Subject: Tracked stair carrier for heavy plant loads

Hello,

We equip rigging crews who bring battery cabinets, pumps and switchgear into finished buildings. Where there is no lift, six people now carry or winch the load up the stairs. We want a low, tracked, stair-climbing load carrier that one operator can drive while walking beside it. We would take about 50 a year.

It should carry 1,000 kg on the level and 800 kg up and down straight stairs of 32 degrees, with steps of 170 mm rise and 270 mm going. The load stands on lengthwise timbers, which we can place where you tell us, with its centre of gravity in the middle and up to 250 mm above the deck. We need a flat deck of at least 1,200 by 600 mm, no more than 400 mm above the floor. Straps at the sides and ends rise steeply to the load and can pull 5 kN at each anchorage in a hard stop.

The machine must pass an 850 mm doorway, be no longer than 1,850 mm and turn on the spot on a landing 2.0 m square. Empty, it should weigh under 550 kg, and a site crane must be able to lift it off the truck.

We want 50 m/min on the level and at least 25 m/min up the stairs with the full load. One charge should cover 40 loaded climbs of 3 m and 1 km on the level. It should recharge within 10 hours from a 230 V socket.

If power or the operator's signal is lost on a stair, it must stop and stay there. With a dead battery, we still have to be able to tow it away on the level. There must be an emergency stop on the machine as well as in the operator's hand.

It works on stone, timber and vinyl floors, which it must not mark, in building dust and on damp ground. Our own fitters service it with hand tools.

Regards,
Product manager, rigging equipment

# The design

The stair sets the drive, so I start there. I aim at 427 kg empty, but the groups add up to about 457 kg, and I calculate with that. With 800 kg on board, 1,257 kg stands on 32 degrees: 1,257 x 9.81 x sin 32 = 6.5 kN down the slope. A second case is the top step, where one nose carries everything: 12.3 kN, or 6.2 kN a track. The third is turning on a landing, where the tracks scrub sideways.

**Which end goes up first**

A 170 mm riser is hard for a small front wheel. I make the driving drum 278 mm across. With the belt and its cleats its axle is 161 mm above the floor, so the nose meets the belt almost at axle height, where 14 mm cleats can hook it. A 216 mm wheel there would have its axle at 130 mm, 40 mm below the nose. The trailing idler doesn't have to climb, so it gets the 216 mm.

The driven end therefore goes uphill, and the heavy gearboxes with it. The price is that the drive pulls through the upper run and round the idler, which feels twice the belt pull. A drive at the lower end would spare the idler, but would put the weight and the large drum at the wrong end.

The wheelbase is 1,358 mm. Steps lie 320 mm apart along the slope, so the lowest nose in contact can be 320 mm inside the end, which leaves 679 - 320 = 359 mm from the middle. The joint centre of gravity, with the machine's own taken at 175 mm, is about 445 mm up and shifts by 445 x tan 32 = 278 mm. The deck's middle lies 36 mm nearer the idler, which takes 800 / 1,257 x 36 = 23 mm more. That leaves 58 mm, without counting the drives' weight at the upper end.

**Two drives in a narrow hull**

The cords run at 146 mm radius, so each sprocket needs 6.5 kN / 2 x 0.146 = 477 N m. Drag of skids and rollers, at about 0.14 of the weight on them, adds 110, which makes some 590 N m. A 24 V, 2.4 kW brushless motor gives 12.7 N m; through 50:1 at 94% that is 597 N m, and 940 at its 20 N m peak. Full torque lasts to 1,800 rpm, or 33 m/min. At 2,730 rpm the machine does 50 m/min.

A worm gearbox would be cheaper and partly self-holding. At a starting efficiency of 0.6 it would need 590 / (50 x 0.6) = 19.7 N m, the motor's whole peak, just to restart on the stair. I take helical-bevel units. Their right angle also solves the width: motor and brake are 290 mm long, and there are only 125 mm from the middle to each wall. So the motors lie lengthwise.

Each gearbox rides on its shaft and is kept from turning by a rubber bush, 181 mm away, on one pin through both walls. At 940 N m the bush pushes with 5.2 kN. The pin then bends with 5.2 kN x 61.5 mm = 320 N m, which is 208 MPa in 25 mm C45. At 20 mm it would be 406 MPa, and 519 at the gearbox's short-time 1,200 N m, too much for C45 bar.

Track pull must stay out of the gearbox. An overhung sprocket would bend the shaft with 6.4 kN x 99.5 mm = 640 N m. A second bearing in an outer carrier plate brings that down to about 250 N m. Both bearings are self-aligning 22207 with 1 mm of end float each way, so the welded frame needs no line boring. What bends the shaft most is then the gearbox's own reaction, 5.2 kN at 82.5 mm inside the inner bearing: 429 N m, or 102 MPa. The shaft is 42CrMo4, 35 and 38 mm.

**Track, sprocket and rollers**

The tracks are bought: non-marking rubber, 184 mm wide, 54 pitches of 65.5 mm, with steel clips between the windows. A friction drum alone would slip when wet, so a 12 mm S355 sprocket with 14 teeth bears on the clips. If one tooth takes everything, it sees 4.2 kN about 16 mm above a root 21.6 mm wide: 73 MPa, and 116 at peak torque. The tooth gaps leave a 32 mm clip about 8 mm in all, so a stretched belt still seats. Polyethylene drums on both sides carry the belt and form a 40 mm groove for its guide lugs.

The idler has no spring, since a spring would yield under the climbing pull and let the belt jump. Two M10 screws hold its axle. At peak torque the idler is pulled with 12.9 kN; the outer screw takes 7.0 kN of it, about 140 MPa in its clip groove. Both are turned from behind the machine.

Eleven 80 mm rollers a side carry the weight. If they all carried alike, a turn with 1,000 kg at a friction of 0.7 would need 0.7 x 14.3 kN x 0.98 m / 4 = 2.45 kN m, or 780 N m a sprocket, well over the rating. So the middle rollers sit 1.5 mm lower than the end ones, which shortens the loaded length. Polyethylene skids beside the rollers stop a step nose from pushing the belt up between them.

**Hull and deck**

At 50 a year I want no castings. The hull is 5 mm S235, laser-cut and welded, with rectangular tubes as outriggers to the carriers. The tail plate is 6 mm S355, because it carries a lashing staple between many cut-outs. Shafts, hubs and rollers are turned. Only the roller tyres, 2,200 a year, justify a mould.

The deck is 6 mm aluminium, bent down at its edges, in two panels; the rear one comes off by itself over the electrics. The timbers should lie over the deck rails, about 285 mm apart, so that the load goes straight into the hull walls. Six forged staples rated at 10 kN take the straps, and four M16 eye nuts take the slings.

**Supply and stopping**

Two 12 V, 130 Ah batteries stand mid-hull and give 3.1 kWh. At full output the motors draw about 5,330 W / 24 V = 222 A, so the main cables are 50 mm² behind a 250 A fuse. Leads run along the walls through grommets, and none crosses a moving joint. Two stop loops run through both buttons on the machine and the receiver's relays; opening either cuts the drives and drops the spring-applied brakes. These hold 2 x 16 x 50 = 1,600 N m against 954 on the stair. A spring-return handle at the tail lifts both for towing.

**Assembly and service**

The hull is welded and coated first. Drive units go in from above, then shafts and drive wheels from the sides. Roller frames bolt on from below. The tracks slip on with the idlers slack, and carriers and side plates close the sides. Electrics, batteries and deck follow. To change a track, the fitter takes off both deck panels, whose skirts overlap the side plate, slackens the idler, and removes side plate, outer tension screw and carrier.

**Check against the brief**

- Payload on the level, 1,000 kg: not shown yet. With timbers over the rails and only four of the eight outriggers carrying, each takes 14.3 / 4 = 3.6 kN at 118 mm, about 25 MPa in the tube; the 5 mm walls behind the welds have to be worked out and load-tested.
- 800 kg at 32 degrees: open, at 590 of 597 N m. That is a margin of 1%, which the second brakes, 5.6 kg, and the arms will use up, and step noses will draw on the peak torque. To be tested with both on board.
- Tipping: met at rest, with 58 mm left; missed over the top step. Past that nose it drops through 32 degrees, so both ends need damped swing arms that touch down first; their reach, damping and pivots have to be worked out and tested. A hard stop downhill, where drag helps the brakes, at (1,600 + 220 - 954) / 0.146 / 1,257 = 4.7 m/s², takes 252 mm and rocks it onto the next nose, 320 mm further down, with 58 + 320 - 252 = 126 mm left; that is to be tested too.
- Speed: met on the level, 50 m/min, where the motors still give 395 N m a sprocket against about 146 of drag. On stairs up to 33, but on the same 1% of torque, so to be tested.
- Length: met, 1,661 mm with the idler fully out, if the folded arms add no more than 90 mm an end, which makes 1,841 of 1,850. Width: met, 762 mm over the staples, of 850.
- Deck: met, 349 mm high, 1,430 mm long and 670 mm flat across, against 400, 1,200 and 600.
- Turning: 1.78 m across the corners, and 1.95 with folded arms of 90 mm an end, if they are no wider than the tracks. That leaves 25 mm all round, but the load, 36 mm nearer the idler, may shift the pivot: to be tested, and the arms shortened if need be. Fully laden, with all rollers carrying alike, it takes 780 + 146 = 926 N m of the 940 at peak; the true loaded length has to be worked out and tested.
- Mass: met, about 457 kg of 550, though 7% over my own aim; that leaves 93 for arms, second brakes and longer tail.
- Straps: 5 kN on staples rated at 10; the plates behind them are to be pull-tested. Craning: to be tested. The accessory rails sit between the side staples and end 422 mm behind the front eyes; right above the eyes they would make the slings lean outward, across the rings, which eye nuts don't allow. A single hook would pull them inward, across the rings, so a spreader bar comes with each machine, 725 mm long, as far as the rings are apart. Slings of 1 m then lean only lengthwise, by 33 degrees, and pull 2.24 / cos 33 = 2.7 kN an eye if only two carry, of the 4.9 allowed at 45 degrees. The test must show that their shackles fit the 10 mm between ring and side plate.
- Range: 40 climbs at 15 Wh and 1 km at about 650 Wh make 1.25 kWh, under half the battery. To be tested.
- Charging: 130 Ah / 16 A = 8.1 h plus the final taper; to be tested against 10 h.
- Holding on the stair: met with both brakes, missed if one fails. One alone gives 800 N m, and I don't count on it. Each motor needs a second one, dropping a moment later, so that either holds its track, 800 against 477 N m. That takes 50 mm more hull at the tail, since the battery is only 28 mm away, a control fuse above 5 A, as the coils then draw 5.6, and a release handle that lifts all four for towing.
- Emergency stops: met, two on the machine and one on the handset, with which one operator drives from beside it. The side button sits 76 mm ahead of the front left staple, which leaves 31 mm beside a 50 mm strap; at 31 mm ahead, the strap would cover 14 mm of it. Towing: possible while someone holds the release handle; its pull with four brakes is to be tested. On a stair that would loose the load on him or her, so a pendulum must lock the handle on a slope. That is missed: the angle at which it locks, and its linkage, have to be worked out. Grip on damp steps: 32 degrees takes a friction of 0.62 unless the cleats hook the noses, so to be tested. Floor marks: the belts are bought as non-marking, but laden turns on vinyl are to be tested. Dust and damp: the hull is vented, not sealed, so the fan needs a filter and the circuit board a coating, both to be tested.
- Service with hand tools: met for belts and whole rollers, and for the bearings through the spares. Bearings are pressed on and would need a press, so spare rollers, idlers and drive shafts come with theirs on. Only the outer drive bearing has to go on at the machine. A screw tool in the box draws it off and on: at 0.02 mm of interference that takes about 14 kN, or 0.2 x 14 x 10 = 28 N m on an M10 screw.

The skids are the other weak spot. With everything on the top nose, their lips may creep a millimetre or so on their 5 mm ledges. The pressure there has to be worked out; if it is too high, the beams need a wider foot. The skids should be inspected after the stair test.

The swing arms, the second brakes with their longer tail, the handle lock, the fan's filter, the circuit board's coating, the spreader bar and the screw tool for the bearing aren't in the model below yet. Next:

1. Draw and test arms, brakes and handle lock, work out and load-test the hull walls, and test the slinging; release waits for them.
2. Add up the mass: 15 kg more uses up the 1% of torque. Beyond that, the motors must stand more than their rated torque for the 14 s that a 3 m climb takes at 25 m/min, or be larger.
3. List the spares; these can wait.

design.py (build123d, millimetres) builds the pieces and their assembly, and ends with product, the parts list, where each made piece names the folder of its shop programs. Its other words: bodies: what moves as one, the first standing still; joins: how the copies of a body hold; joints: a tree, each at 0 in the pose drawn; stops: copies that meet at the end of a range; couples: gears, screws, belts and cables; rolls: how it runs on the floor; cables: drawn only; order: each copy with the way it comes from, and how far; show: about six seconds of the product at work; along: threaded on before the wire is fixed; beside: lies by the product; carries: the load of its use; yearly: how many are made in a year; spec: the ratings, loads, sizes and flows of such a product; drives: what moves each axis; tools: tool points with their payload. Part 1 of 3:

FILE: design.py
"""Tracked stair-climbing load carrier: two 24 V geared drives in a welded hull, under an aluminium deck.

X runs along the machine toward the driven end, Y across it, Z up. Y sizes are given from the middle outward.
"""

import math
from functools import cache

from build123d import *


RIGHT, LEFT = SIDES = (-1, 1)
LEAD = 0.8  # lead-in chamfer on turned edges
EDGE_BREAK = 0.25  # cut edges that a hand meets on pieces too long for the tumbler, dressed at the bench before coating
THREAD_PITCH = {3: 0.5, 4: 0.7, 5: 0.8, 6: 1, 8: 1.25, 10: 1.5, 12: 1.75, 16: 2}
CLEAR = {4: 4.5, 5: 5.5, 6: 6.6, 8: 9, 10: 11, 12: 13.5, 16: 17.5}
SINK = 2.24  # ISO 10642 head, in thread diameters
SLIP = 0.03  # a slip fit, off the shaft
PRESS = 0.02  # M7 seats of the ball bearings' outer rings, m5 seats of the roller bearings' inner rings, and P9 keyways in the shaft
SEAT = 0.01  # k5 seats of the ball bearings' inner rings, and the play in an H7 housing
CUT_PLAY = 0.3  # play in a laser-cut hole or slot

# Track
TRACK_Y, TRACK_W = 230, 184
PITCHES, BELT_T, CORD = 54, 8, 7  # the cords lie 7 from the belt's inside
CLEAT_H, CLEAT_FOOT, CLEAT_TIP, CLEAT_NOTCH = 14, 14, 6, (30, 7)
WINDOW_Y, WINDOW_L, WINDOW_W = 248, 35, 24
LUG_H, LUG_FOOT, LUG_TIP, LUG_W, LUG_TIP_W = 14, 29, 20, 35, 27  # guide lugs inside the belt
CLIP_L, CLIP_TIP, CLIP_W, CLIP_T, CLIP_PROUD = 32, 22, 22, 2, 0.7  # each clip is closed round a cross rod and its lug
ROD_W, ROD_T, ROD_L, PLY_W, PLY_T, PLY_Y = 8, 3, 164, 12, 1, (160, 300)
TRACK_PHASE = {RIGHT: 22, LEFT: -10}  # first cleat, ahead of the drive axle

# Wheel centres
DRUM_D, IDLER_D, ROLLER_D = 278, 216, 80
BELT_Z = CLEAT_H + BELT_T
DRIVE_X, DRIVE_Z = 664, BELT_Z + DRUM_D / 2
IDLER_X, IDLER_Z = -694, BELT_Z + IDLER_D / 2
ROLLER_Z = BELT_Z + ROLLER_D / 2
WHEELBASE = DRIVE_X - IDLER_X
TOP_SLOPE = 2 * math.atan((DRIVE_Z - IDLER_Z) / WHEELBASE)
DRIVE_CORD_R, IDLER_CORD_R = DRUM_D / 2 + CORD, IDLER_D / 2 + CORD
DRIVE_WRAP, IDLER_WRAP = DRIVE_CORD_R * (math.pi + TOP_SLOPE), IDLER_CORD_R * (math.pi - TOP_SLOPE)
LOOP = DRIVE_WRAP + IDLER_WRAP + 2 * WHEELBASE
PITCH = LOOP / PITCHES  # 65.5

# Hull
PLATE_T, THICK_T, BEND_R = 5, 10, 5
HULL_Y, HULL_Z0, HULL_Z1 = 130, 54, 341
BAY_Y, FLOOR_Z = HULL_Y - PLATE_T, HULL_Z0 + PLATE_T
NOSE_X, NOSE_KNEE, NOSE_SLOPE, NOSE_CHIN, NOSE_SEAM = 754, 274, 30, 30, 684
NOSE_TOP_X = NOSE_X - (HULL_Z1 - NOSE_KNEE) / math.tan(math.radians(NOSE_SLOPE))
NOSE_SECTION = [(NOSE_SEAM, HULL_Z0), (NOSE_X - NOSE_CHIN, HULL_Z0), (NOSE_X, HULL_Z0 + NOSE_CHIN), (NOSE_X, NOSE_KNEE), (NOSE_TOP_X, HULL_Z1)]
NOSE_SCREWS = [(y, z) for y in (-24, 24) for z in (106, 236)]
REAR_X, REAR_CHIN = -766, 26
TAIL_X, TAIL_T = -741, 6  # carries the rear staple; the controls lie sheltered between the walls
TAIL_INSIDE = TAIL_X + TAIL_T
BULKHEAD_X, FRONT_BULKHEAD_X, MOTOR_BULKHEAD_X, LOW_BULKHEAD_Z = (-488, -142), 204, 423, 170
WALL_POST_W, WALL_POST_T = 20, 10  # behind the outriggers that have no bulkhead
POST_Y, TOP_WAY_Y, TOP_WAY_Z, WALL_WAY_Y, WALL_WAY_Z = 62, 100, 316, 102, (262, 222)  # cable ways through the bulkheads
CABLE_WAYS = [(POST_Y, TOP_WAY_Z), *((s * TOP_WAY_Y, TOP_WAY_Z) for s in SIDES), *((s * WALL_WAY_Y, z) for s in SIDES for z in WALL_WAY_Z)]
GROMMET_HOLE, GROMMET_BORE, GROMMET_D, GROMMET_BARB, GROMMET_LIP = 30, 25, 36, 31.6, 2.5
VENT, WALL_VENT_Z, WALL_VENT_PITCH = (44, 6), 326, 64  # over the tracks, at the top of each battery bay and of the drive bay
WALL_VENTS = [(x + (k - (count - 1) / 2) * WALL_VENT_PITCH, WALL_VENT_Z) for x, count in ((-315, 5), (0, 4), (370, 5)) for k in range(count)]
RAIL_W, RAIL_T, RAIL_X1 = 25, 8, 630  # deck rails
TOW_Z, TOW_W, TOW_H = 171, 96, 94
TOW_SCREWS = [(u, v) for u in (-26, 26) for v in (-34, 34)]
BACKING_W, BACKING_H = 72, 156  # behind the nose
STAPLE_D, STAPLE_SPAN, STAPLE_RISE, STAPLE_BEND, STAPLE_COLLAR, STAPLE_LEG, STAPLE_NUT_ROOM = 14, 64, 24, 14, (24, 4), 23, 28
STAPLE_LEGS = [k * STAPLE_SPAN / 2 for k in (-1, 1)]

# Deck
GASKET_T, GASKET_GAP = 3, 2  # the deck lies on its rails, and squeezes the foam by a third
DECK_T, DECK_R, DECK_Z0, DECK_X1 = 6, 12, 292, 664
RAIL_TOP = HULL_Z1 + GASKET_GAP
DECK_Z = RAIL_TOP + DECK_T
DECK_SEAM = BULKHEAD_X[0] - (PLATE_T + RAIL_W) / 2  # two panels, since the brake is 1250 long
SEAM_RAIL_X = (DECK_SEAM, NOSE_TOP_X - PLATE_T * math.sin(math.radians(NOSE_SLOPE)) - RAIL_W / 2)
DECK_SCREW_Y = HULL_Y + RAIL_W / 2
DECK_SCREW_X = (-730, -530, -460, -195, 70, 335, 600)
SKIRT_GAP, SKIRT_SHIM_H = 2, 30  # the deck drops on freely; a shim, chosen to suit the welded hull, then fills the gap

# Track frame
BEAM_X, BEAM_L, BEAM_W, BEAM_Z0, BEAM_Z1, BEAM_T = -18, 1210, 116, 30, 110, 5
BEAM_FLANGE, BEAM_FLANGE_L, BEAM_TIP, BEAM_SHOULDER, BEAM_SLOT = 50, 1032, 6, 14, 13  # the slots let the rollers be lined up with the sprocket
ROLLERS, ROLLER_PITCH = 11, 98  # a cleat pitch and a half, so that every second roller is over a cleat
ROLLER_X = [BEAM_X + (k - (ROLLERS - 1) / 2) * ROLLER_PITCH for k in range(ROLLERS)]
ROLLER_DROP = (0.5, 0.5, 1, 2, 2, 2, 2, 2, 1, 0.5, 0.5)  # the middle rollers carry most, so that it can turn laden; the belt is drawn straight
ROLLER_PLACES = [(x, ROLLER_Z - drop) for x, drop in zip(ROLLER_X, ROLLER_DROP)]
OUTRIGGER_X = [BEAM_X + k * ROLLER_PITCH for k in (-4.5, -1.5, 1.5, 4.5)]
OUTRIGGER_W, OUTRIGGER_H, OUTRIGGER_T, OUTRIGGER_R = 40, 80, 4, 6
OUTRIGGER_Z = BEAM_Z1 + OUTRIGGER_H / 2
PAD_T, PAD_SCREWS, BEAM_SCREWS = 12, (-18, 18), (-25, 25)
CARRIER_Y = 330
OUTRIGGER_L = CARRIER_Y - PAD_T - HULL_Y
CARRIER_Z0, CARRIER_REAR_X = 56, -725
CARRIER_OUTLINE = [(CARRIER_REAR_X, CARRIER_Z0), (635, CARRIER_Z0), (726, 130), (726, 200), (625, 298), (CARRIER_REAR_X, 237)]
CARRIER_WINDOW_Z, CARRIER_POST, CARRIER_CHORD, CARRIER_ENDS, CARRIER_R = 106, 26, 30, (-632, 611), 20
SKID_L, SKID_W, SKID_H, SKID_SOLE, SKID_SCREW_Z = 1230, 15, 26, 6, 41
SKID_LIP = BEAM_T  # lies under the beam's edge, clear of the rollers
SKID_LEAD, SKID_TIP, SKID_TAPER = (20, 4), 9, 30
SKID_SCREWS = [224 * k for k in (-2.5, -1.5, -0.5, 0.5, 1.5, 2.5)]
GUIDE_X, GUIDE_L, GUIDE_W, GUIDE_H, GUIDE_GAP, GUIDE_RAMP = -60, 700, 20, 25, 1, 30
GUIDE_SCREWS = (-285, -95, 95, 285)

# Rollers
BEARING_6204, BEARING_6206, BEARING_22207 = (20, 47, 14), (30, 62, 16), (35, 72, 28)  # bore, outside, width
ROLLER_L, TYRE_W, TYRE_BORE, TYRE_EDGE, ROLLER_WAIST, ROLLER_BORE, ROLLER_COLLAR = 102, 31, 68, 1.5, 46, 40, 25
ROLLER_AXLE_L = BEAM_W - 2 * BEAM_T
ROLLER_RING_T = (ROLLER_AXLE_L - ROLLER_L) / 2
ROLLER_SEAT = ROLLER_RING_T + BEARING_6204[2]
GLUE_GAP = 0.1
CORE_OUTSIDE = [(TYRE_BORE - GLUE_GAP, TYRE_W), (ROLLER_WAIST, ROLLER_L - TYRE_W), (TYRE_BORE - GLUE_GAP, ROLLER_L)]  # diameter, up to z
CORE_INSIDE = [(BEARING_6204[1] - PRESS, BEARING_6204[2]), (ROLLER_BORE, ROLLER_L - BEARING_6204[2]), (BEARING_6204[1] - PRESS, ROLLER_L)]
ROLLER_AXLE = [(BEARING_6204[0] + SEAT, ROLLER_SEAT), (ROLLER_COLLAR, ROLLER_AXLE_L - ROLLER_SEAT), (BEARING_6204[0] + SEAT, ROLLER_AXLE_L)]
AXLE_THREAD_L = 20

# Drive wheel
TEETH, SPROCKET_T, TOOTH_TIP_R, TOOTH_ROOT_R, GAP_ROOT, GAP_MOUTH = 14, 12, 146.5, 123, 34, 44  # the teeth reach the cords' line and bear on the clips, with room in the gaps for a stretched track
SPROCKET_Y0, SPROCKET_Y1 = WINDOW_Y - SPROCKET_T / 2, WINDOW_Y + SPROCKET_T / 2
GROOVE_STEP, GROOVE_DEPTH, DRUM_BORE, DRUM_CBORE = 14, 17, 126, 13
SPACER_D, SPACER_T, SPACER_HOLE = 10, 1.8, 10.1  # steel tubes take the screws' load off the plastic
OUTER_DRUM_T, INNER_DRUM_T, DRUM_GRIP, INNER_GRIP = 66, 103, 60, 100
DRUM_RINGS = [(107, 12, 0), (73, 6, 15)]  # radius, screws, first angle
DRUM_TURN = 15  # the outer drum's screws fall between the inner drum's
HOUSING_D, HOUSING_T, HOUSING_LIP, HOUSING_LIP_T, SPIGOT_D, SPIGOT_L, HOUSING_PCD = 118, 31.5, 63, 3.5, 70, 4, 96
HOUSING_OUTSIDE = [(SPIGOT_D, SPIGOT_L), (HOUSING_D, SPIGOT_L + HOUSING_T)]
HOUSING_INSIDE = [(HOUSING_LIP, SPIGOT_L + HOUSING_LIP_T), (BEARING_22207[1] + SEAT, SPIGOT_L + HOUSING_T)]  # H7
END_FLOAT = 1  # the bearings align themselves, and float between the housings' lips: the welded frame needs no line boring
SHAFT_D, HUB_BORE, COLLAR_D, SHAFT_Y0, HUB_Y0 = BEARING_22207[0], 38, 45, 26, 196
INNER_BEARING_Y, SHAFT_WASHER_Y = HULL_Y + HOUSING_LIP_T + END_FLOAT, CARRIER_Y - HOUSING_LIP_T - END_FLOAT
OUTER_BEARING_Y, SHAFT_WASHER_T, SHAFT_THREAD_L = SHAFT_WASHER_Y - BEARING_22207[2], 5, 25
SHAFT_L = SHAFT_WASHER_Y - 3 - SHAFT_Y0
SHAFT = [(d, y - SHAFT_Y0) for d, y in ((SHAFT_D - SLIP, HULL_Y), (SHAFT_D + PRESS, INNER_BEARING_Y + BEARING_22207[2]), (COLLAR_D, HUB_Y0),
                                        (HUB_BORE - SLIP, OUTER_BEARING_Y - 1), (SHAFT_D + PRESS, SHAFT_Y0 + SHAFT_L))]
KEY_W, KEY_H, KEY_L, KEY_SEAT, KEY_WAY = 10, 8, 90, 5, 3.3  # DIN 6885 A 10 x 8
KEYS = [(74, SHAFT_D), (246, HUB_BORE)]  # y, diameter of the seat
HUB_D, HUB_FLANGE_D, HUB_FLANGE_T, HUB_PCD, HUB_BOLTS, HUB_NOSE = 60, 98, 14, 78, 6, 6
HUB_L, HUB_FACE = OUTER_BEARING_Y - HUB_Y0, SPROCKET_Y0 - HUB_Y0
HUB_OUTSIDE = [(HUB_D, HUB_FACE - HUB_FLANGE_T), (HUB_FLANGE_D, HUB_FACE), (HUB_D, HUB_L - HUB_NOSE), (COLLAR_D + 3, HUB_L)]
HUB_INSIDE = [(HUB_BORE, HUB_L)]

# Idler and tensioner: a screw through each end of the axle, turned with a key from behind the machine
TENSION_TRAVEL = (-12, 48)  # 12 to take up as the belt beds in; fully slack, the lugs pass over the drums
TENSION_Y, TENSION_L, TENSION_HOLE, TENSION_HEAD_HOLE = (110, 331), 100, 10.2, 17
CAP_W, CAP_H, CAP_X = 18, 44, TAIL_INSIDE
CLIP_GROOVE, CLIP_GROOVE_Z = (8, 1.05), THICK_T + 0.2  # DIN 6799 8
AXLE_END_D, AXLE_FLATS, AXLE_COLLAR, DOUBLER_SIZE = 29.8, 20, 35, (116, 60)
IDLER_AXLE_Y0, IDLER_AXLE_L, STUD_THREAD_L, IDLER_HUB_L = 100, 280, 22, 140
IDLER_HUB_Y0, IDLER_HUB_Y1 = TRACK_Y - IDLER_HUB_L / 2, TRACK_Y + IDLER_HUB_L / 2
COVER_Y, COVER_T, COVER_H, COVER_REACH = HULL_Y + GASKET_GAP, 2, 36, (-40, 78)
FLATS_Y = [(IDLER_AXLE_Y0, COVER_Y + COVER_T), (CARRIER_Y, CARRIER_Y + THICK_T - 0.5)]
CIRCLIP_GROOVE, CIRCLIP_T, CIRCLIP_D, SEAT_OVER = (28.6, 1.6), 1.5, 36, 4  # DIN 471 30
IDLER_AXLE = [(d, y - IDLER_AXLE_Y0) for d, y in ((AXLE_END_D, IDLER_HUB_Y0 - SEAT_OVER), (BEARING_6206[0] + SEAT, IDLER_HUB_Y0 + BEARING_6206[2]), (AXLE_COLLAR, IDLER_HUB_Y1 - BEARING_6206[2]),
                                                  (BEARING_6206[0] + SEAT, IDLER_HUB_Y1 + SEAT_OVER), (AXLE_END_D, FLATS_Y[1][1]), (12, IDLER_AXLE_Y0 + IDLER_AXLE_L))]
CIRCLIP_Z = [IDLER_HUB_Y0 - CIRCLIP_GROOVE[1] - IDLER_AXLE_Y0, IDLER_HUB_Y1 - IDLER_AXLE_Y0]
IDLER_HUB_D, IDLER_FLANGE_D, IDLER_PCD, IDLER_SCREWS, IDLER_HUB_BORE = 74, 118, 98, 6, 55
IDLER_HUB_OUTSIDE = [(IDLER_HUB_D - 0.2, SPROCKET_Y0 - IDLER_HUB_Y0), (IDLER_FLANGE_D, SPROCKET_Y1 - IDLER_HUB_Y0), (IDLER_HUB_D - 0.2, IDLER_HUB_L)]
IDLER_HUB_INSIDE = [(BEARING_6206[1] - PRESS, BEARING_6206[2]), (IDLER_HUB_BORE, IDLER_HUB_L - BEARING_6206[2]), (BEARING_6206[1] - PRESS, IDLER_HUB_L)]
IDLER_OUTER_T, IDLER_INNER_T, IDLER_GRIP = 42, 90, 38
SKID_LANE = (160, IDLER_OUTER_T, 71)  # diameter, from z, to z: the slackened idler passes over the tips of beams and skids
IDLER_RINGS = [(IDLER_PCD / 2, IDLER_SCREWS, 0)]
IDLER_TURN = 180 / IDLER_SCREWS
SLEEVE_L = 22
SLEEVE_OUTSIDE = [(34, 4), (22, SLEEVE_L)]

# Side plate and its fittings
SIDE_Y0 = CARRIER_Y + THICK_T
SIDE_Y1, SIDE_Z0, SIDE_Z1, SIDE_REAR_X = SIDE_Y0 + PLATE_T, 34, 330, -735
SIDE_NOSE_X, SIDE_NOSE_R = 598, 138
SIDE_MID = -35
SIDE_BOLTS = [(SIDE_MID + 206 * k, 80) for k in range(-3, 4)]
EDGE_SCREW_Z, EDGE_SCREW_X = 306, [-58 + 157 * k for k in range(-4, 5)]
SHIM_SCREWS = [(x, 303) for x in (-345, 35, 295, 515)]
STRIP_L, STRIP_H = 870, 60
STRIP_Y, STRIP_BOLTS, END_BOLTS = SIDE_Y1 + PLATE_T, SIDE_BOLTS[1:-1], [SIDE_BOLTS[0], SIDE_BOLTS[-1]]
ANCHORS = [(SIDE_MID + k * 309, 72) for k in (-1, 1)]
ANCHOR_LEGS = [(x + u, z) for x, z in ANCHORS for u in STAPLE_LEGS]
SLOT_PADS = [(SIDE_MID + k * 104, 63) for k in (-1, 1)]
SLOT_PAD_SIZE, SLOT_PAD_T, PAD_SLOT = (78, 44), 3, (54, 14)
EYE_X, EYE_BLOCK_W, EYE_BLOCK_Z0, EYE_BLOCK_H = (-542, 542), 35, 42, 60
EYE_CBORE = (26, 19)  # the eyes are nuts, screwed from below, since a ring can't turn beside the plate
ACCESSORY_X0, ACCESSORY_L, ACCESSORY_W, ACCESSORY_H, ACCESSORY_T, ACCESSORY_R, ACCESSORY_Z = -190, 310, 35, 25, 2, 3, 268  # between the side staples, clear of straps and slings
ACCESSORY_HOLES, ACCESSORY_HOLE_D = [45 + 26 * k for k in (0, 1, 3, 5, 7, 8, 9)], 8
ACCESSORY_MOUTH = ACCESSORY_HOLE_D + 2 * EDGE_BREAK
SOCKET_X, SOCKET_Z, SOCKET_HOLE = 350, 183, 64  # ahead of the strap at the front staple
CONDUIT_D, CONDUIT_T, CONDUIT_END_T = 60, 2, 8  # welded to the hull, through the track's loop
CONDUIT_L = SIDE_Y1 - CONDUIT_END_T - HULL_Y
SMALL_BARREL, LARGE_BARREL, BARREL_PITCH = 22, 50, 1.5  # threaded barrels of the panel devices

# Drive units
RATIO, MOTOR_RISE, GEARBOX_Y, GEARBOX_W, GEARBOX_R, SLEEVE_D = 50, 75, 63, 104, 78, 50
BELL_X, FLANGE_W, FLANGE_T, FLANGE_HOLES, MOTOR_SPIGOT = 150, 116, 12, 95, (70, 4)
TORQUE_EYE, TORQUE_EYE_D, TORQUE_EYE_W = (-106, 147), 58, 56  # each gearbox rides on its shaft, and only this eye keeps it from turning
PIN_X, PIN_Z, PIN_D, PIN_COLLAR = DRIVE_X + TORQUE_EYE[0], DRIVE_Z + TORQUE_EYE[1], 25, (45, 15)
COLLAR_SLIT, COLLAR_SCREW_X, COLLAR_GRIP = 1.6, 17.5, 5
BUSH_D, BUSH_L, BUSH_SLEEVE_D, BUSH_SLEEVE_L, BUSH_Y = 45, 66, 32, 116, 66
MOTOR_D, MOTOR_L, MOTOR_SHAFT, MOTOR_FLAT, TAIL_SHAFT, TAIL_FLAT = 114, 240, (19, 40), 8, (15, 20), 6
MOTOR_X, MOTOR_Z = DRIVE_X - BELL_X, DRIVE_Z + MOTOR_RISE
MOTOR_STUDS, MOTOR_SOCKET, MOTOR_STUD_TOP = (110, 140, 170), 215, MOTOR_D / 2 + 20
BRAKE_D, BRAKE_L, BRAKE_PCD, RELEASE_RISE = 100, 50, 86, 80
MOTOR_NM, MOTOR_PEAK_NM, GEAR_EFFICIENCY, TRAVEL_SPEED = 12.7, 20, 0.94, 50_000 / 60  # full torque up to 33 m/min, and 2.4 kW from there on

# Supply and controls
BATTERY_L, BATTERY_W, BATTERY_H, POST_X = 330, 175, 235, 130
HANDLE_X, HANDLE_Y, HANDLE_SIZE, HANDLE_T = 120, -20, (70, 110), 8
BATTERY_X = [(a + b) / 2 for a, b in zip(BULKHEAD_X, (*BULKHEAD_X[1:], FRONT_BULKHEAD_X))]
TRAY_T, TRAY_L, TRAY_W, TRAY_H, MAT_T = 2, 310, 190, 25, 3
BATTERY_Z = FLOOR_Z + TRAY_T + MAT_T
FOAM_T, FOAM_SQUEEZE = 10, 3.2  # the pad under each battery clamp
CUSHION_L, CUSHION_H, CUSHION_T, CUSHION_Z = 60, 20, 8, (76, 76, 76, 155)  # squeezed to 5.5; the last lies over the charger's door
CLAMP_Z, CLAMP_W, CLAMP_L = BATTERY_Z + BATTERY_H + FOAM_T - FOAM_SQUEEZE, 40, 244
BATTERY_LUG_W = 28
CLAMP_SCREW_Y = BAY_Y - BATTERY_LUG_W / 2 - 1
CHARGER_X, CHARGER_SIZE, CHARGER_HOLES, CHARGER_DOOR = 320, (230, 150, 70), (216, 120), (160, 81)
CHARGER_SCREWS = [(CHARGER_X - CHARGER_HOLES[0] / 2, s * CHARGER_HOLES[1] / 2) for s in SIDES]  # its other end lies under the motor bulkhead
EARTH_STUD = (213, -95)  # left bare when the hull is coated
PANEL_T, PANEL_R, PANEL_W, PANEL_X0, PANEL_X1, PANEL_Z1 = 6, 10, 176, -710, -501, 298
PANEL_FACE, PANEL_TOP = PANEL_X1 - PANEL_T, FLOOR_Z + PANEL_T
PANEL_SECTION = [(PANEL_X0, FLOOR_Z), (PANEL_X1, FLOOR_Z), (PANEL_X1, PANEL_Z1)]
PANEL_SCREWS = [(x, y) for x in (-675, -605) for y in (-77, 77)]
CONTROLLER_X, CONTROLLER_SIZE, CONTROLLER_HOLES, FOOT_T = -615, (190, 130, 40), (176, 110), 5
PHASE_X, PHASE_Y, SUPPLY_STUDS = (-570, -593, -616), 45, {"+": (-684, 38), "-": (-660, -10)}
CONTROLLER_STUDS = [*((x, s * PHASE_Y) for s in SIDES for x in PHASE_X), *SUPPLY_STUDS.values()]
CONTROLLER_PLUG, STUD_H = (-556, -14), 16
PANEL_UNITS = {"fuse": (46, 262, 44), "small fuses": (16, 206, 36), "contactor": (58, 175, 84), "tilt": (6, 152, 44), "receiver": (-54, 152, 52)}  # y, z, distance between its screws
BOARD_Y, BOARD_Z, BOARD_W, BOARD_H, BOARD_T, BOARD_HOLES, STANDOFF_D, STANDOFF_L = -43, 241, 90, 110, 1.6, (80, 100), 4.2, 12
BOARD_FACE = PANEL_X1 - STANDOFF_L - BOARD_T
BOARD_PLUGS = {"supply": (-37, 38), "fan": (-38, 26), "right brake": (-38, 14), "left brake": (-38, 0), "side stop": (-38, -14), "contactor": (-38, -31),
               "stop": (38, 37), "key": (38, 24), "gauge": (38, 13), "charger": (38, 2), "tilt": (-25, -49), "controller": (-8, -49), "receiver": (14, -49)}
TAIL_UNITS = {"isolator": (62, 268, LARGE_BARREL), "gauge": (-10, 290, LARGE_BARREL), "stop": (-80, 292, SMALL_BARREL), "key": (-80, 232, SMALL_BARREL),
              "handset": (-80, 180, SMALL_BARREL), "antenna": (-80, 128, SMALL_BARREL), "release": (94, 320, SMALL_BARREL)}
BARREL_L = 45
TAIL_VENTS = [(-28, 228 + 12 * k) for k in range(3)]  # for the motion alarm
FAN_Y, FAN_Z, FAN_W, FAN_L, FAN_BORE, FAN_HOLES = 82, 188, 60, 25, 57, 50  # blows in at the tail, and out through the walls' vents
FAN_SCREWS = [(FAN_Y + i * FAN_HOLES / 2, FAN_Z + k * FAN_HOLES / 2) for i in (-1, 1) for k in (-1, 1)]
HANDSET_SIZE, HANDSET_AT = (190, 80, 45), (-200, 480)

SKIRT_Y = SIDE_Y1 + SKIRT_GAP + DECK_T
DECK_SECTION = [(SKIRT_Y, DECK_Z0), (SKIRT_Y, DECK_Z), (-SKIRT_Y, DECK_Z), (-SKIRT_Y, DECK_Z0)]
BEAM_SECTION = [(BEAM_W / 2, BEAM_Z0), (BEAM_W / 2, BEAM_Z1), (BEAM_W / 2 - BEAM_FLANGE, BEAM_Z1)]
TRAY_SECTION = [(-TRAY_W / 2, TRAY_H), (-TRAY_W / 2, 0), (TRAY_W / 2, 0), (TRAY_W / 2, TRAY_H)]
SKID_SECTION = [(-SKID_LIP, 0), (SKID_W, 0), (SKID_W, SKID_H), (0, SKID_H), (0, SKID_SOLE), (-SKID_LIP, SKID_SOLE)]
SKID_END = [(SKID_L / 2 - SKID_LEAD[0], 0), (SKID_L / 2, SKID_LEAD[1]), (SKID_L / 2, SKID_TIP), (SKID_L / 2 - SKID_TAPER, SKID_H)]
ON_BASE = (Align.CENTER, Align.CENTER, Align.MIN)
HANGING = (Align.CENTER, Align.CENTER, Align.MAX)


# Patterns and sketches

def circle_of(radius, count, first=0):
    return [(radius * math.cos(a), radius * math.sin(a)) for a in (math.radians(first + 360 * k / count) for k in range(count))]


def rings_of(rings, turn=0):
    return [p for radius, count, first in rings for p in circle_of(radius, count, turn + first)]


def corners_of(length, width, x=0, y=0):
    return [(x + i * length / 2, y + k * width / 2) for i in (-1, 1) for k in (-1, 1)]


def top_run_z(x):
    """Height of the belt's inside along its upper run."""
    return DRIVE_Z + DRUM_D / 2 / math.cos(TOP_SLOPE) + (x - DRIVE_X) * math.tan(TOP_SLOPE)


GUIDE_Z = top_run_z(GUIDE_X) - GUIDE_GAP - GUIDE_H / 2
GUIDE_HOLES = [(GUIDE_X + u * math.cos(TOP_SLOPE), GUIDE_Z + u * math.sin(TOP_SLOPE)) for u in GUIDE_SCREWS]
HOUSING_HOLES = circle_of(HOUSING_PCD / 2, 4, 45)
HOUSING_SCREWS = [(DRIVE_X + u, DRIVE_Z + v) for u, v in HOUSING_HOLES]
CARRIER_SCREWS = [(x, OUTRIGGER_Z + v) for x in OUTRIGGER_X for v in PAD_SCREWS]
SLOT_X, SLOT_TRAVEL = IDLER_X + sum(TENSION_TRAVEL) / 2, TENSION_TRAVEL[1] - TENSION_TRAVEL[0]


def contour(steps, inside=False):
    """Radius and z along a stepped outside or bore, with a lead-in on each free edge."""
    way, points, start = -1 if inside else 1, [], 0
    for k, (d, end) in enumerate(steps):
        before, after = (not 0 <= n < len(steps) or way * (d - steps[n][0]) > 4 * LEAD for n in (k - 1, k + 1))
        points += [(d / 2 - way * LEAD, start), (d / 2, start + LEAD)] if before else [(d / 2, start)]
        points += [(d / 2, end - LEAD), (d / 2 - way * LEAD, end)] if after else [(d / 2, end)]
        start = end
    return points


def turned_section(outside, inside=None):
    bore = contour(inside, True) if inside else [(0, 0), (0, outside[-1][1])]
    with BuildSketch(Plane.XZ) as sketch:
        Polygon(*contour(outside), *bore[::-1], align=None)
    return sketch.sketch


def bent_section(plane, outside, t, r):
    """Sheet of thickness t to the left of the outside line, bent at inner radius r."""
    points = [Vector(p) for p in outside]
    normals = [(b - a).normalized().rotate(Axis.Z, 90) for a, b in zip(points, points[1:])]
    inside = [p + (m + n) * (t / (1 + m.dot(n))) for p, m, n in zip(points, normals[:1] + normals, normals + normals[-1:])]
    with BuildSketch(plane) as sketch:
        with BuildLine():
            FilletPolyline(*points, radius=r + t)
            FilletPolyline(*inside, radius=r)
            Line(points[0], inside[0])
            Line(points[-1], inside[-1])
        make_face()
    return sketch.sketch


def holes(points, d):
    """Round holes in the sketch that is being drawn."""
    with Locations(*points):
        Circle(d / 2, mode=Mode.SUBTRACT)


def axle_slot(x, y, open_end=0):
    """The slot in which the idler axle's flats slide; its closed ends are the stops."""
    with Locations((x - open_end / 2, y)):
        RectangleRounded(SLOT_TRAVEL + AXLE_END_D + open_end, AXLE_FLATS + CUT_PLAY, 2.5, mode=Mode.SUBTRACT)


def vents(points):
    with Locations(*points):
        SlotOverall(*VENT, mode=Mode.SUBTRACT)


def rims(plate):
    """The outline of a flat plate, on both faces."""
    return [edge for face in plate.faces().filter_by(Plane.XY) for edge in face.outer_wire().edges()]


def sunk_holes(d, depth=None):
    CounterSinkHole(CLEAR[d] / 2, SINK * d / 2, depth, counter_sink_angle=90)


def core_d(d):
    return round(d - THREAD_PITCH[d] + 0.01, 1)


def drill_depth(d, thread):
    return thread + 3 * THREAD_PITCH[d]


def blind_thread(d, length):
    Hole(d / 2, length)
    Hole(core_d(d) / 2, drill_depth(d, length))


# Hull

def make_floor():
    with BuildPart() as floor:
        with BuildSketch():
            with Locations(((NOSE_SEAM + TAIL_X) / 2, 0)):
                Rectangle(NOSE_SEAM - TAIL_X, 2 * BAY_Y)
            holes([*PANEL_SCREWS, *CHARGER_SCREWS, EARTH_STUD], 5)
        extrude(amount=PLATE_T)
        chamfer(floor.edges().group_by(Axis.X)[0].sort_by(Axis.Z)[0], EDGE_BREAK)  # under the tail; its other edges are welded
    return floor.part


def make_hull_wall():
    with BuildPart() as wall:
        with BuildSketch() as sketch:
            Polygon((REAR_X + REAR_CHIN, HULL_Z0), *NOSE_SECTION[1:], (REAR_X, HULL_Z1), (REAR_X, HULL_Z0 + REAR_CHIN), align=None)
            fillet(sketch.vertices().sort_by(Axis.X)[-3:], BEND_R + PLATE_T)
            holes([(DRIVE_X, DRIVE_Z)], SPIGOT_D + CUT_PLAY)
            holes(HOUSING_SCREWS, CLEAR[8])
            holes([(PIN_X, PIN_Z)], PIN_D + CUT_PLAY)
            holes(GUIDE_HOLES, 5)
            holes([(SOCKET_X, SOCKET_Z)], GROMMET_HOLE)
            vents(WALL_VENTS)
            axle_slot(SLOT_X, IDLER_Z)
        extrude(amount=PLATE_T)
        chamfer(rims(wall), EDGE_BREAK)
    return wall.part


def make_nose():
    face = Plane.YZ.offset(NOSE_X)
    with BuildPart() as nose:
        extrude(bent_section(Plane.XZ, NOSE_SECTION, PLATE_T, BEND_R), amount=BAY_Y, both=True)
        with BuildSketch(face):
            with Locations(*NOSE_SCREWS):
                Circle(CLEAR[10] / 2)
            with Locations(*((u, TOW_Z) for u in STAPLE_LEGS)):
                Circle(STAPLE_NUT_ROOM / 2)
            with Locations(*((u, TOW_Z + v) for u, v in TOW_SCREWS)):
                Circle(CLEAR[8] / 2)
        extrude(amount=-PLATE_T, mode=Mode.SUBTRACT)
    return nose.part


def make_tail_plate():
    with BuildPart() as tail:
        with BuildSketch():
            with Locations((0, (FLOOR_Z + HULL_Z1) / 2)):
                Rectangle(2 * BAY_Y, HULL_Z1 - FLOOR_Z)
            for y, z, barrel in TAIL_UNITS.values():
                holes([(y, z)], barrel + CUT_PLAY)
            holes([(u, TOW_Z + v) for u, v in TOW_SCREWS], CLEAR[8])
            holes([(u, TOW_Z) for u in STAPLE_LEGS], STAPLE_NUT_ROOM)
            holes([(s * TENSION_Y[0], IDLER_Z) for s in SIDES], TENSION_HEAD_HOLE)
            holes([(FAN_Y, FAN_Z)], FAN_BORE)
            holes(FAN_SCREWS, 4)
            vents(TAIL_VENTS)
        extrude(amount=TAIL_T)
    return tail.part


def make_bulkhead():
    with BuildPart() as bulkhead:
        with BuildSketch():
            with Locations((0, (FLOOR_Z + HULL_Z1) / 2)):
                Rectangle(2 * BAY_Y, HULL_Z1 - FLOOR_Z)
                RectangleRounded(140, 170, 30, mode=Mode.SUBTRACT)  # lets the bays breathe
            holes(CABLE_WAYS, GROMMET_HOLE)
        extrude(amount=PLATE_T)
    return bulkhead.part


def make_front_bulkhead():
    """Low, so that the drive units slide in over it; the charger slides in under it."""
    with BuildPart() as bulkhead:
        with BuildSketch():
            with Locations((0, (FLOOR_Z + LOW_BULKHEAD_Z) / 2)):
                Rectangle(2 * BAY_Y, LOW_BULKHEAD_Z - FLOOR_Z)
            with Locations((0, FLOOR_Z)):
                RectangleRounded(CHARGER_DOOR[0], 2 * CHARGER_DOOR[1], 8, mode=Mode.SUBTRACT)
        extrude(amount=PLATE_T)
    return bulkhead.part


def make_motor_bulkhead():
    """Ties the front outriggers together, under the motors. Its notch holds the charger's flange down."""
    with BuildPart() as bulkhead:
        with BuildSketch():
            with Locations((0, (FLOOR_Z + LOW_BULKHEAD_Z) / 2)):
                Rectangle(2 * BAY_Y, LOW_BULKHEAD_Z - FLOOR_Z)
                SlotOverall(140, 50, mode=Mode.SUBTRACT)
            with Locations((0, FLOOR_Z)):
                Rectangle(CHARGER_SIZE[1] + 2, 2 * (FOOT_T + CUT_PLAY), mode=Mode.SUBTRACT)
        extrude(amount=PLATE_T)
    return bulkhead.part


def make_wall_post():
    with BuildPart() as post:
        Box(WALL_POST_W, WALL_POST_T, HULL_Z1 - FLOOR_Z, align=ON_BASE)
    return post.part


def make_slot_doubler():
    with BuildPart() as doubler:
        with BuildSketch():
            RectangleRounded(*DOUBLER_SIZE, 8)
            axle_slot(0, 0)
        extrude(amount=PLATE_T)
    return doubler.part


def make_deck_rail():
    with BuildPart() as rail:
        with BuildSketch():
            with Locations(((REAR_X + RAIL_X1) / 2, 0)):
                Rectangle(RAIL_X1 - REAR_X, RAIL_W)
            holes([(x, 0) for x in DECK_SCREW_X], 6)
        extrude(amount=RAIL_T / 2, both=True)
    return rail.part


def make_seam_rail():
    """Carries the gasket across the hull: under the seam of the deck panels, and along the nose."""
    with BuildPart() as rail:
        Box(RAIL_W, 2 * BAY_Y, RAIL_T)
    return rail.part


def make_outrigger():
    """Rectangular tube along Y from the hull wall."""
    with BuildPart() as tube:
        with BuildSketch(Plane.XZ):
            RectangleRounded(OUTRIGGER_W, OUTRIGGER_H, OUTRIGGER_R)
            RectangleRounded(OUTRIGGER_W - 2 * OUTRIGGER_T, OUTRIGGER_H - 2 * OUTRIGGER_T, OUTRIGGER_R - OUTRIGGER_T, mode=Mode.SUBTRACT)
        extrude(amount=-OUTRIGGER_L)
        with Locations(*((0, WINDOW_Y - HULL_Y + v, -OUTRIGGER_H / 2) for v in BEAM_SCREWS)):
            Hole(CLEAR[8] / 2, OUTRIGGER_T + 1)
    return tube.part


def make_outrigger_pad():
    with BuildPart() as pad:
        with BuildSketch():
            RectangleRounded(OUTRIGGER_W, OUTRIGGER_H, OUTRIGGER_R)
            holes([(0, v) for v in PAD_SCREWS], 10)
        extrude(amount=PAD_T)
    return pad.part


def make_tension_cap():
    """A tension screw's head bears on it."""
    with BuildPart() as cap:
        Box(CAP_W, CAP_H, THICK_T, align=ON_BASE)
        Hole(TENSION_HOLE / 2)
    return cap.part


def make_conduit():
    """Shuts a side socket's lead in, and earths the socket through the hull."""
    return spacer(CONDUIT_L, CONDUIT_D, CONDUIT_T)


def make_conduit_end():
    with BuildPart() as end:
        Cylinder(CONDUIT_D / 2, CONDUIT_END_T, align=ON_BASE)
        Hole(SMALL_BARREL / 2)
    return end.part


def make_torque_pin():
    with BuildPart() as pin:
        revolve(turned_section([(PIN_D, 2 * HULL_Y)]), Axis.Z)
    return pin.part


def make_battery_lug():
    with BuildPart() as lug:
        with BuildSketch():
            with Locations((0, BATTERY_LUG_W / 2)):
                Rectangle(CLAMP_W, BATTERY_LUG_W)
            holes([(0, BAY_Y - CLAMP_SCREW_Y)], 8)
        extrude(amount=THICK_T)
    return lug.part


def make_battery_tray():
    with BuildPart() as tray:
        extrude(bent_section(Plane.YZ, TRAY_SECTION, TRAY_T, TRAY_T), amount=TRAY_L / 2, both=True)
    return tray.part


def make_tow_plate():
    with BuildPart() as plate:
        with BuildSketch():
            RectangleRounded(TOW_W, TOW_H, 10)
            holes(TOW_SCREWS, CLEAR[8])
            holes([(u, 0) for u in STAPLE_LEGS], CLEAR[12])
        extrude(amount=THICK_T)
    return plate.part


def make_tow_backing():
    """Spreads the front staple's pull over the nose."""
    with BuildPart() as plate:
        with BuildSketch():
            RectangleRounded(BACKING_W, BACKING_H, 8)
            holes([(y, z - TOW_Z) for y, z in NOSE_SCREWS], 10)
            holes(TOW_SCREWS, 8)
            holes([(u, 0) for u in STAPLE_LEGS], STAPLE_NUT_ROOM)
        extrude(amount=THICK_T)
    return plate.part


# Deck

def deck_panel(x0, x1):
    with BuildPart() as deck:
        extrude(bent_section(Plane.YZ.offset(x0), DECK_SECTION, DECK_T, DECK_R), amount=x1 - x0, dir=(1, 0, 0))
        cut_faces = deck.faces().filter_by(Plane.YZ) + deck.faces().group_by(Axis.Z)[0]
        chamfer(cut_faces.edges(), EDGE_BREAK)
        with Locations(*(Plane.XZ * Pos(x, EDGE_SCREW_Z) for x in EDGE_SCREW_X if x0 < x < x1)):
            Hole(CLEAR[8] / 2, SKIRT_Y + DECK_T)
        for x, z in SHIM_SCREWS:
            if x0 < x < x1:
                with Locations(Plane.XZ * Pos(x, z)):
                    Hole(CLEAR[5] / 2, SKIRT_Y + DECK_T)
        with Locations(*((x, s * DECK_SCREW_Y, DECK_Z) for x in DECK_SCREW_X if x0 < x < x1 for s in SIDES)):
            sunk_holes(6, DECK_T)
    return deck.part


def make_main_deck():
    return deck_panel(DECK_SEAM, DECK_X1)


def make_rear_deck():
    """Comes off by itself, over the electrics."""
    return deck_panel(REAR_X, DECK_SEAM)


def make_skirt_shim():
    with BuildPart() as shim:
        with BuildSketch():
            with Locations((SIDE_REAR_X, DECK_Z0)):
                Rectangle(DECK_X1 - SIDE_REAR_X, SKIRT_SHIM_H, align=(Align.MIN, Align.MIN))
            holes([(x, EDGE_SCREW_Z) for x in EDGE_SCREW_X], CLEAR[10])
            holes(SHIM_SCREWS, CLEAR[6])
        extrude(amount=SKIRT_GAP)
    return shim.part


def make_deck_gasket():
    front, (aft, fore) = SEAM_RAIL_X[1] + RAIL_W / 2, BULKHEAD_X
    bays = [(TAIL_INSIDE, DECK_SEAM - RAIL_W / 2), (aft + PLATE_T / 2, fore - PLATE_T / 2), (fore + PLATE_T / 2, front - RAIL_W)]
    with BuildPart() as gasket:
        with BuildSketch():
            with Locations(((TAIL_X + front) / 2, 0)):
                RectangleRounded(front - TAIL_X, 2 * HULL_Y, 3)
            for x0, x1 in bays:
                with Locations(((x0 + x1) / 2, 0)):
                    RectangleRounded(x1 - x0, 2 * BAY_Y, 3, mode=Mode.SUBTRACT)
        extrude(amount=GASKET_T)
    return gasket.part


# Track frame

def make_roller_beam():
    """An angle. Two are screwed to the ends of the rollers' axles; their tips reach under the drums."""
    tip, shoulder = BEAM_L / 2, BEAM_FLANGE_L / 2
    with BuildPart() as beam:
        extrude(bent_section(Plane.YZ, BEAM_SECTION, BEAM_T, BEND_R), amount=tip, both=True)
        with BuildSketch(Plane.XZ):
            Polygon((tip, BEAM_Z0 + BEAM_TIP), (tip, BEAM_Z1), (shoulder, BEAM_Z1), (shoulder, BEAM_Z1 - BEAM_SHOULDER), align=None)
            mirror(about=Plane.YZ)
        extrude(amount=BEAM_W, both=True, mode=Mode.SUBTRACT)
        with Locations(*(Plane.XZ * Pos(x - BEAM_X, z) for x, z in ROLLER_PLACES)):
            Hole(CLEAR[10] / 2, BEAM_W)
        with Locations(*(Plane.XZ * Pos(u, SKID_SCREW_Z) for u in SKID_SCREWS)):
            Hole(5 / 2, BEAM_W)
        with BuildSketch(Plane.XY.offset(BEAM_Z1)):
            with Locations(*((x - BEAM_X, BEAM_SCREWS[1]) for x in OUTRIGGER_X)):
                SlotOverall(BEAM_SLOT, CLEAR[8], rotation=90)
        extrude(amount=-BEAM_T, mode=Mode.SUBTRACT)
    return beam.part


def ramps(length, height, angle):
    """Cuts both ends of a strip along X, whose running face is z = 0, to a lead-in."""
    run = height * math.tan(math.radians(angle))
    with BuildSketch(Plane.XZ) as sketch:
        Polygon((length / 2 - run, 0), (length / 2, 0), (length / 2, height), align=None)
        mirror(about=Plane.YZ)
    return sketch.sketch


def make_skid():
    """Runs just over the belt from drum to drum, and takes the step noses between the rollers."""
    with BuildPart() as skid:
        with BuildSketch(Plane.YZ):
            Polygon(*SKID_SECTION, align=None)
        extrude(amount=SKID_L / 2, both=True)
        with BuildSketch(Plane.XZ):
            Polygon(*SKID_END, *((-x, z) for x, z in SKID_END[::-1]), align=None)
        extrude(amount=2 * SKID_W, both=True, mode=Mode.INTERSECT)
        with Locations(*(Pos(u, SKID_W, SKID_SCREW_Z - BEAM_Z0 + SKID_SOLE) * Rot(-90, 0, 0) for u in SKID_SCREWS)):
            sunk_holes(5, SKID_W)
    return skid.part


def make_top_guide():
    """Carries the edge of the upper run."""
    with BuildPart() as guide:
        Box(GUIDE_L, GUIDE_W, GUIDE_H, align=ON_BASE)
        extrude(ramps(GUIDE_L, GUIDE_H, GUIDE_RAMP), amount=GUIDE_W, both=True, mode=Mode.SUBTRACT)
        with Locations(*(Pos(x, GUIDE_W / 2, GUIDE_H / 2) * Rot(-90, 0, 0) for x in GUIDE_SCREWS)):
            sunk_holes(5, GUIDE_W)
    return guide.part


def carrier(outer_face):
    """Ties the outriggers' ends, and holds the outer drive bearing and the idler axle."""
    posts = [CARRIER_ENDS[0], *OUTRIGGER_X, CARRIER_ENDS[1]]
    with BuildPart() as plate:
        with BuildSketch() as sketch:
            Polygon(*CARRIER_OUTLINE, align=None)
            for a, b in zip(posts, posts[1:]):
                x0, x1 = a + CARRIER_POST, b - CARRIER_POST
                Polygon((x0, CARRIER_WINDOW_Z), (x1, CARRIER_WINDOW_Z), (x1, top_run_z(x1) - CARRIER_CHORD), (x0, top_run_z(x0) - CARRIER_CHORD), align=None, mode=Mode.SUBTRACT)
            fillet(sketch.vertices(), CARRIER_R)
            holes([(DRIVE_X, DRIVE_Z)], SPIGOT_D + CUT_PLAY)
            holes(HOUSING_SCREWS, 8)
            holes(SIDE_BOLTS, 10)
            holes(GUIDE_HOLES, 5)
            with Locations(*((x, CARRIER_Z0) for x, _ in ANCHORS)):  # room for the staples' nuts
                RectangleRounded(STAPLE_SPAN + STAPLE_NUT_ROOM, 2 * (ANCHORS[0][1] - CARRIER_Z0) + STAPLE_NUT_ROOM, 10, mode=Mode.SUBTRACT)
            axle_slot(SLOT_X, IDLER_Z, open_end=THICK_T)
        extrude(amount=THICK_T)
        with Locations(*(Pos(x, z) * outer_face for x, z in CARRIER_SCREWS)):
            sunk_holes(10, THICK_T)
    return plate.part


def make_right_carrier():
    return carrier(Pos(0, 0, THICK_T))


def make_left_carrier():
    return carrier(Rot(180, 0, 0))

def make_side_plate():
    tail_r = IDLER_Z - SIDE_Z0
    with BuildPart() as plate:
        with BuildSketch():
            with Locations((IDLER_X, IDLER_Z)):
                Circle(tail_r)
            with Locations((SIDE_NOSE_X, SIDE_Z0 + SIDE_NOSE_R)):
                Circle(SIDE_NOSE_R)
            Polygon((IDLER_X, SIDE_Z0), (SIDE_NOSE_X, SIDE_Z0), (DECK_X1, DRIVE_Z), (DECK_X1, SIDE_Z1), (SIDE_REAR_X, SIDE_Z1), (SIDE_REAR_X, IDLER_Z), align=None)
            holes(SIDE_BOLTS, CLEAR[10])
            holes(ANCHOR_LEGS, CLEAR[12])
            holes([(x, EDGE_SCREW_Z) for x in EDGE_SCREW_X], CLEAR[8])
            holes(SHIM_SCREWS, 5)
            holes([(SOCKET_X, SOCKET_Z)], SOCKET_HOLE)
            with Locations((SLOT_X, IDLER_Z)):
                SlotCenterToCenter(SLOT_TRAVEL, CLEAR[12], mode=Mode.SUBTRACT)
            with Locations(*SLOT_PADS):
                RectangleRounded(*PAD_SLOT, 3, mode=Mode.SUBTRACT)
        extrude(amount=PLATE_T)
        chamfer(rims(plate), EDGE_BREAK)
    return plate.part


def make_foot_strip():
    """Doubles the side plate under the staples."""
    with BuildPart() as strip:
        with BuildSketch():
            with Locations((SIDE_MID, SIDE_Z0 + STRIP_H / 2)):
                RectangleRounded(STRIP_L, STRIP_H, 5)
            holes(STRIP_BOLTS, CLEAR[10])
            holes(ANCHOR_LEGS, CLEAR[12])
            with Locations(*SLOT_PADS):
                RectangleRounded(*PAD_SLOT, 3, mode=Mode.SUBTRACT)
        extrude(amount=PLATE_T)
        chamfer(rims(strip), EDGE_BREAK)
    return strip.part


def make_slot_pad():
    with BuildPart() as pad:
        with BuildSketch():
            RectangleRounded(*SLOT_PAD_SIZE, 3)
            RectangleRounded(*PAD_SLOT, 3, mode=Mode.SUBTRACT)
        extrude(amount=SLOT_PAD_T)
    return pad.part


def make_eye_block():
    with BuildPart() as block:
        Box(EYE_BLOCK_W, EYE_BLOCK_W, EYE_BLOCK_H, align=ON_BASE)
        with Locations(Rot(180, 0, 0)):
            CounterBoreHole(CLEAR[16] / 2, EYE_CBORE[0] / 2, EYE_CBORE[1])
    return block.part


def make_accessory_rail():
    with BuildPart() as rail:
        with BuildSketch(Plane.YZ):
            RectangleRounded(ACCESSORY_H, ACCESSORY_W, ACCESSORY_R)
            RectangleRounded(ACCESSORY_H - 2 * ACCESSORY_T, ACCESSORY_W - 2 * ACCESSORY_T, ACCESSORY_R - ACCESSORY_T, mode=Mode.SUBTRACT)
        extrude(amount=ACCESSORY_L)
        chamfer(rail.faces().filter_by(Plane.YZ).edges(), EDGE_BREAK)
        with Locations(*((x, 0, ACCESSORY_W / 2) for x in ACCESSORY_HOLES)):
            CounterSinkHole(ACCESSORY_HOLE_D / 2, ACCESSORY_MOUTH / 2, ACCESSORY_T + 1, counter_sink_angle=90)
    return rail.part


# Rollers

def make_roller_core():
    with BuildPart() as core:
        revolve(turned_section(CORE_OUTSIDE, CORE_INSIDE), Axis.Z)
    return core.part


def make_roller_tyre():
    with BuildPart() as tyre:
        Cylinder(ROLLER_D / 2, TYRE_W, align=ON_BASE)
        chamfer(tyre.edges().filter_by(GeomType.CIRCLE), TYRE_EDGE)
        Hole(TYRE_BORE / 2)
    return tyre.part


def make_roller_axle():
    with BuildPart() as bar:
        revolve(turned_section(ROLLER_AXLE), Axis.Z)
        with Locations(Pos(0, 0, ROLLER_AXLE_L), Rot(180, 0, 0)):
            blind_thread(10, AXLE_THREAD_L)
    return bar.part


# Drive wheel

def make_drive_shaft():
    with BuildPart() as shaft:
        revolve(turned_section(SHAFT), Axis.Z)
        for y, d in KEYS:
            with BuildSketch(Plane.YZ.offset(d / 2 - KEY_SEAT)):
                with Locations((0, y - SHAFT_Y0)):
                    SlotOverall(KEY_L - PRESS, KEY_W - PRESS, rotation=90)
            extrude(amount=KEY_H, mode=Mode.SUBTRACT)
        with Locations((0, 0, SHAFT_L)):
            blind_thread(10, SHAFT_THREAD_L)
    return shaft.part


def keyway(bore, length):
    with Locations((0, 0, length / 2)):
        Box(bore / 2 + KEY_WAY, KEY_W, length, align=(Align.MIN, Align.CENTER, Align.CENTER), mode=Mode.SUBTRACT)


def make_sprocket_hub():
    with BuildPart() as hub:
        revolve(turned_section(HUB_OUTSIDE, HUB_INSIDE), Axis.Z)
        keyway(HUB_BORE, HUB_L)
        with Locations(*circle_of(HUB_PCD / 2, HUB_BOLTS)):
            Hole(10 / 2)
    return hub.part


def make_sprocket():
    mouth = TOOTH_TIP_R + 2
    with BuildPart() as sprocket:
        with BuildSketch() as sketch:
            Circle(TOOTH_TIP_R)
            with PolarLocations(0, TEETH):
                Polygon((TOOTH_ROOT_R, -GAP_ROOT / 2), (mouth, -GAP_MOUTH / 2), (mouth, GAP_MOUTH / 2), (TOOTH_ROOT_R, GAP_ROOT / 2), align=None, mode=Mode.SUBTRACT)
            fillet([v for v in sketch.vertices() if abs(v.Y) > 1], 3)
            holes([(0, 0)], HUB_D + CUT_PLAY)
            holes(circle_of(HUB_PCD / 2, HUB_BOLTS), CLEAR[10])
            holes(rings_of(DRUM_RINGS, DRUM_TURN) + [(x, -y) for x, y in rings_of(DRUM_RINGS)], 6)
        extrude(amount=SPROCKET_T)
    return sprocket.part


def drum_outside(d, t, lane=None):
    return [(d - 2 * GROOVE_DEPTH, GROOVE_STEP), *([(d, lane[1]), (lane[0], lane[2])] if lane else []), (d, t)]


def drum(d, t, bore, rings, grip, lane=None):
    """The belt lies on it; the step at z = 0 is one flank of the groove that guides the lugs."""
    with BuildPart() as wheel:
        revolve(turned_section(drum_outside(d, t, lane), [(bore, t)]), Axis.Z)
        with Locations(*((x, y, t) for x, y in rings_of(rings))):
            CounterBoreHole(SPACER_HOLE / 2, DRUM_CBORE / 2, t - grip)
    return wheel.part


def make_outer_drum():
    return drum(DRUM_D, OUTER_DRUM_T, DRUM_BORE, DRUM_RINGS, DRUM_GRIP)


def make_inner_drum():
    return drum(DRUM_D, INNER_DRUM_T, DRUM_BORE, DRUM_RINGS, INNER_GRIP)


def spacer(length, d=SPACER_D, wall=SPACER_T):
    with BuildPart() as tube:
        Cylinder(d / 2, length, align=HANGING)
        Hole(d / 2 - wall)
    return tube.part


def make_drum_spacer():
    return spacer(DRUM_GRIP)


def make_inner_spacer():
    return spacer(INNER_GRIP)


def make_bearing_housing():
    with BuildPart() as housing:
        revolve(turned_section(HOUSING_OUTSIDE, HOUSING_INSIDE), Axis.Z)
        with Locations(*HOUSING_HOLES):
            Hole(CLEAR[8] / 2)
    return housing.part


def make_shaft_washer():
    with BuildPart() as washer:
        Cylinder(COLLAR_D / 2, SHAFT_WASHER_T, align=ON_BASE)
        Hole(CLEAR[10] / 2)
    return washer.part


# Idler

def make_idler_axle():
    """Its nut draws the shoulders of the outer flats against the carrier; the inner end floats in the hull wall."""
    with BuildPart() as bar:
        revolve(turned_section(IDLER_AXLE), Axis.Z)
        for z in CIRCLIP_Z:
            with Locations((0, 0, z)):
                add(make_ring(CIRCLIP_GROOVE[0], AXLE_COLLAR, CIRCLIP_GROOVE[1]), mode=Mode.SUBTRACT)
        for y0, y1 in FLATS_Y:
            with Locations(*((0, k * AXLE_FLATS, y0 - IDLER_AXLE_Y0) for k in (-1, 1))):
                Box(AXLE_COLLAR, AXLE_FLATS, y1 - y0, align=ON_BASE, mode=Mode.SUBTRACT)
        with Locations(*(Plane.YZ * Pos(0, y - IDLER_AXLE_Y0) for y in TENSION_Y)):
            Hole(10 / 2)
    return bar.part


def make_idler_hub():
    with BuildPart() as hub:
        revolve(turned_section(IDLER_HUB_OUTSIDE, IDLER_HUB_INSIDE), Axis.Z)
        with Locations(*circle_of(IDLER_PCD / 2, 2 * IDLER_SCREWS)):
            Hole(6 / 2)
    return hub.part


def make_idler_outer_drum():
    return drum(IDLER_D, IDLER_OUTER_T, IDLER_HUB_D, IDLER_RINGS, IDLER_GRIP)


def make_idler_inner_drum():
    return drum(IDLER_D, IDLER_INNER_T, IDLER_HUB_D, IDLER_RINGS, IDLER_GRIP, SKID_LANE)


def make_idler_spacer():
    return spacer(IDLER_GRIP)


def make_axle_sleeve():
    """Lengthens the axle's stud, so that its nut stays tight."""
    with BuildPart() as sleeve:
        revolve(turned_section(SLEEVE_OUTSIDE), Axis.Z)
        Hole(CLEAR[12] / 2)
    return sleeve.part


def cover_outline():
    with BuildSketch() as seat:
        Circle((AXLE_END_D + CUT_PLAY) / 2)
        Rectangle(COVER_H, AXLE_FLATS + CUT_PLAY, mode=Mode.INTERSECT)
    with BuildSketch() as sketch:
        with Locations((sum(COVER_REACH) / 2, 0)):
            RectangleRounded(COVER_REACH[1] - COVER_REACH[0], COVER_H, 8)
        add(seat.sketch, mode=Mode.SUBTRACT)
    return sketch.sketch


def make_slot_cover():
    """Rides on the axle, and keeps grit out of the slot in the hull wall."""
    with BuildPart() as cover:
        extrude(cover_outline(), amount=COVER_T)
    return cover.part


def make_cover_seal():
    """Squeezed by a third, it takes up the weldment's tolerance and holds the cover on the axle's shoulder."""
    with BuildPart() as seal:
        extrude(cover_outline(), amount=GASKET_T)
    return seal.part


# Supply

def make_battery_mat():
    with BuildPart() as mat:
        with BuildSketch():
            RectangleRounded(TRAY_L, BATTERY_W - 2 * TRAY_T, 5)
        extrude(amount=MAT_T)
    return mat.part


def make_battery_cushion():
    """Takes up the play round a battery, whose sizes vary by make."""
    with BuildPart() as cushion:
        with BuildSketch():
            RectangleRounded(CUSHION_L, CUSHION_H, 3)
        extrude(amount=CUSHION_T)
    return cushion.part


def make_battery_clamp():
    with BuildPart() as bar:
        with BuildSketch():
            RectangleRounded(CLAMP_W, CLAMP_L, 5)
            holes([(0, s * CLAMP_SCREW_Y) for s in SIDES], CLEAR[8])
        extrude(amount=PLATE_T)
    return bar.part


def make_clamp_pad():
    with BuildPart() as pad:
        with BuildSketch():
            RectangleRounded(CLAMP_W, BATTERY_W, 5)
        extrude(amount=FOAM_T)
    return pad.part


UNIT_SCREWS = [(y, z + k * span / 2) for y, z, span in PANEL_UNITS.values() for k in (-1, 1)]
STANDOFFS = corners_of(*BOARD_HOLES, BOARD_Y, BOARD_Z)
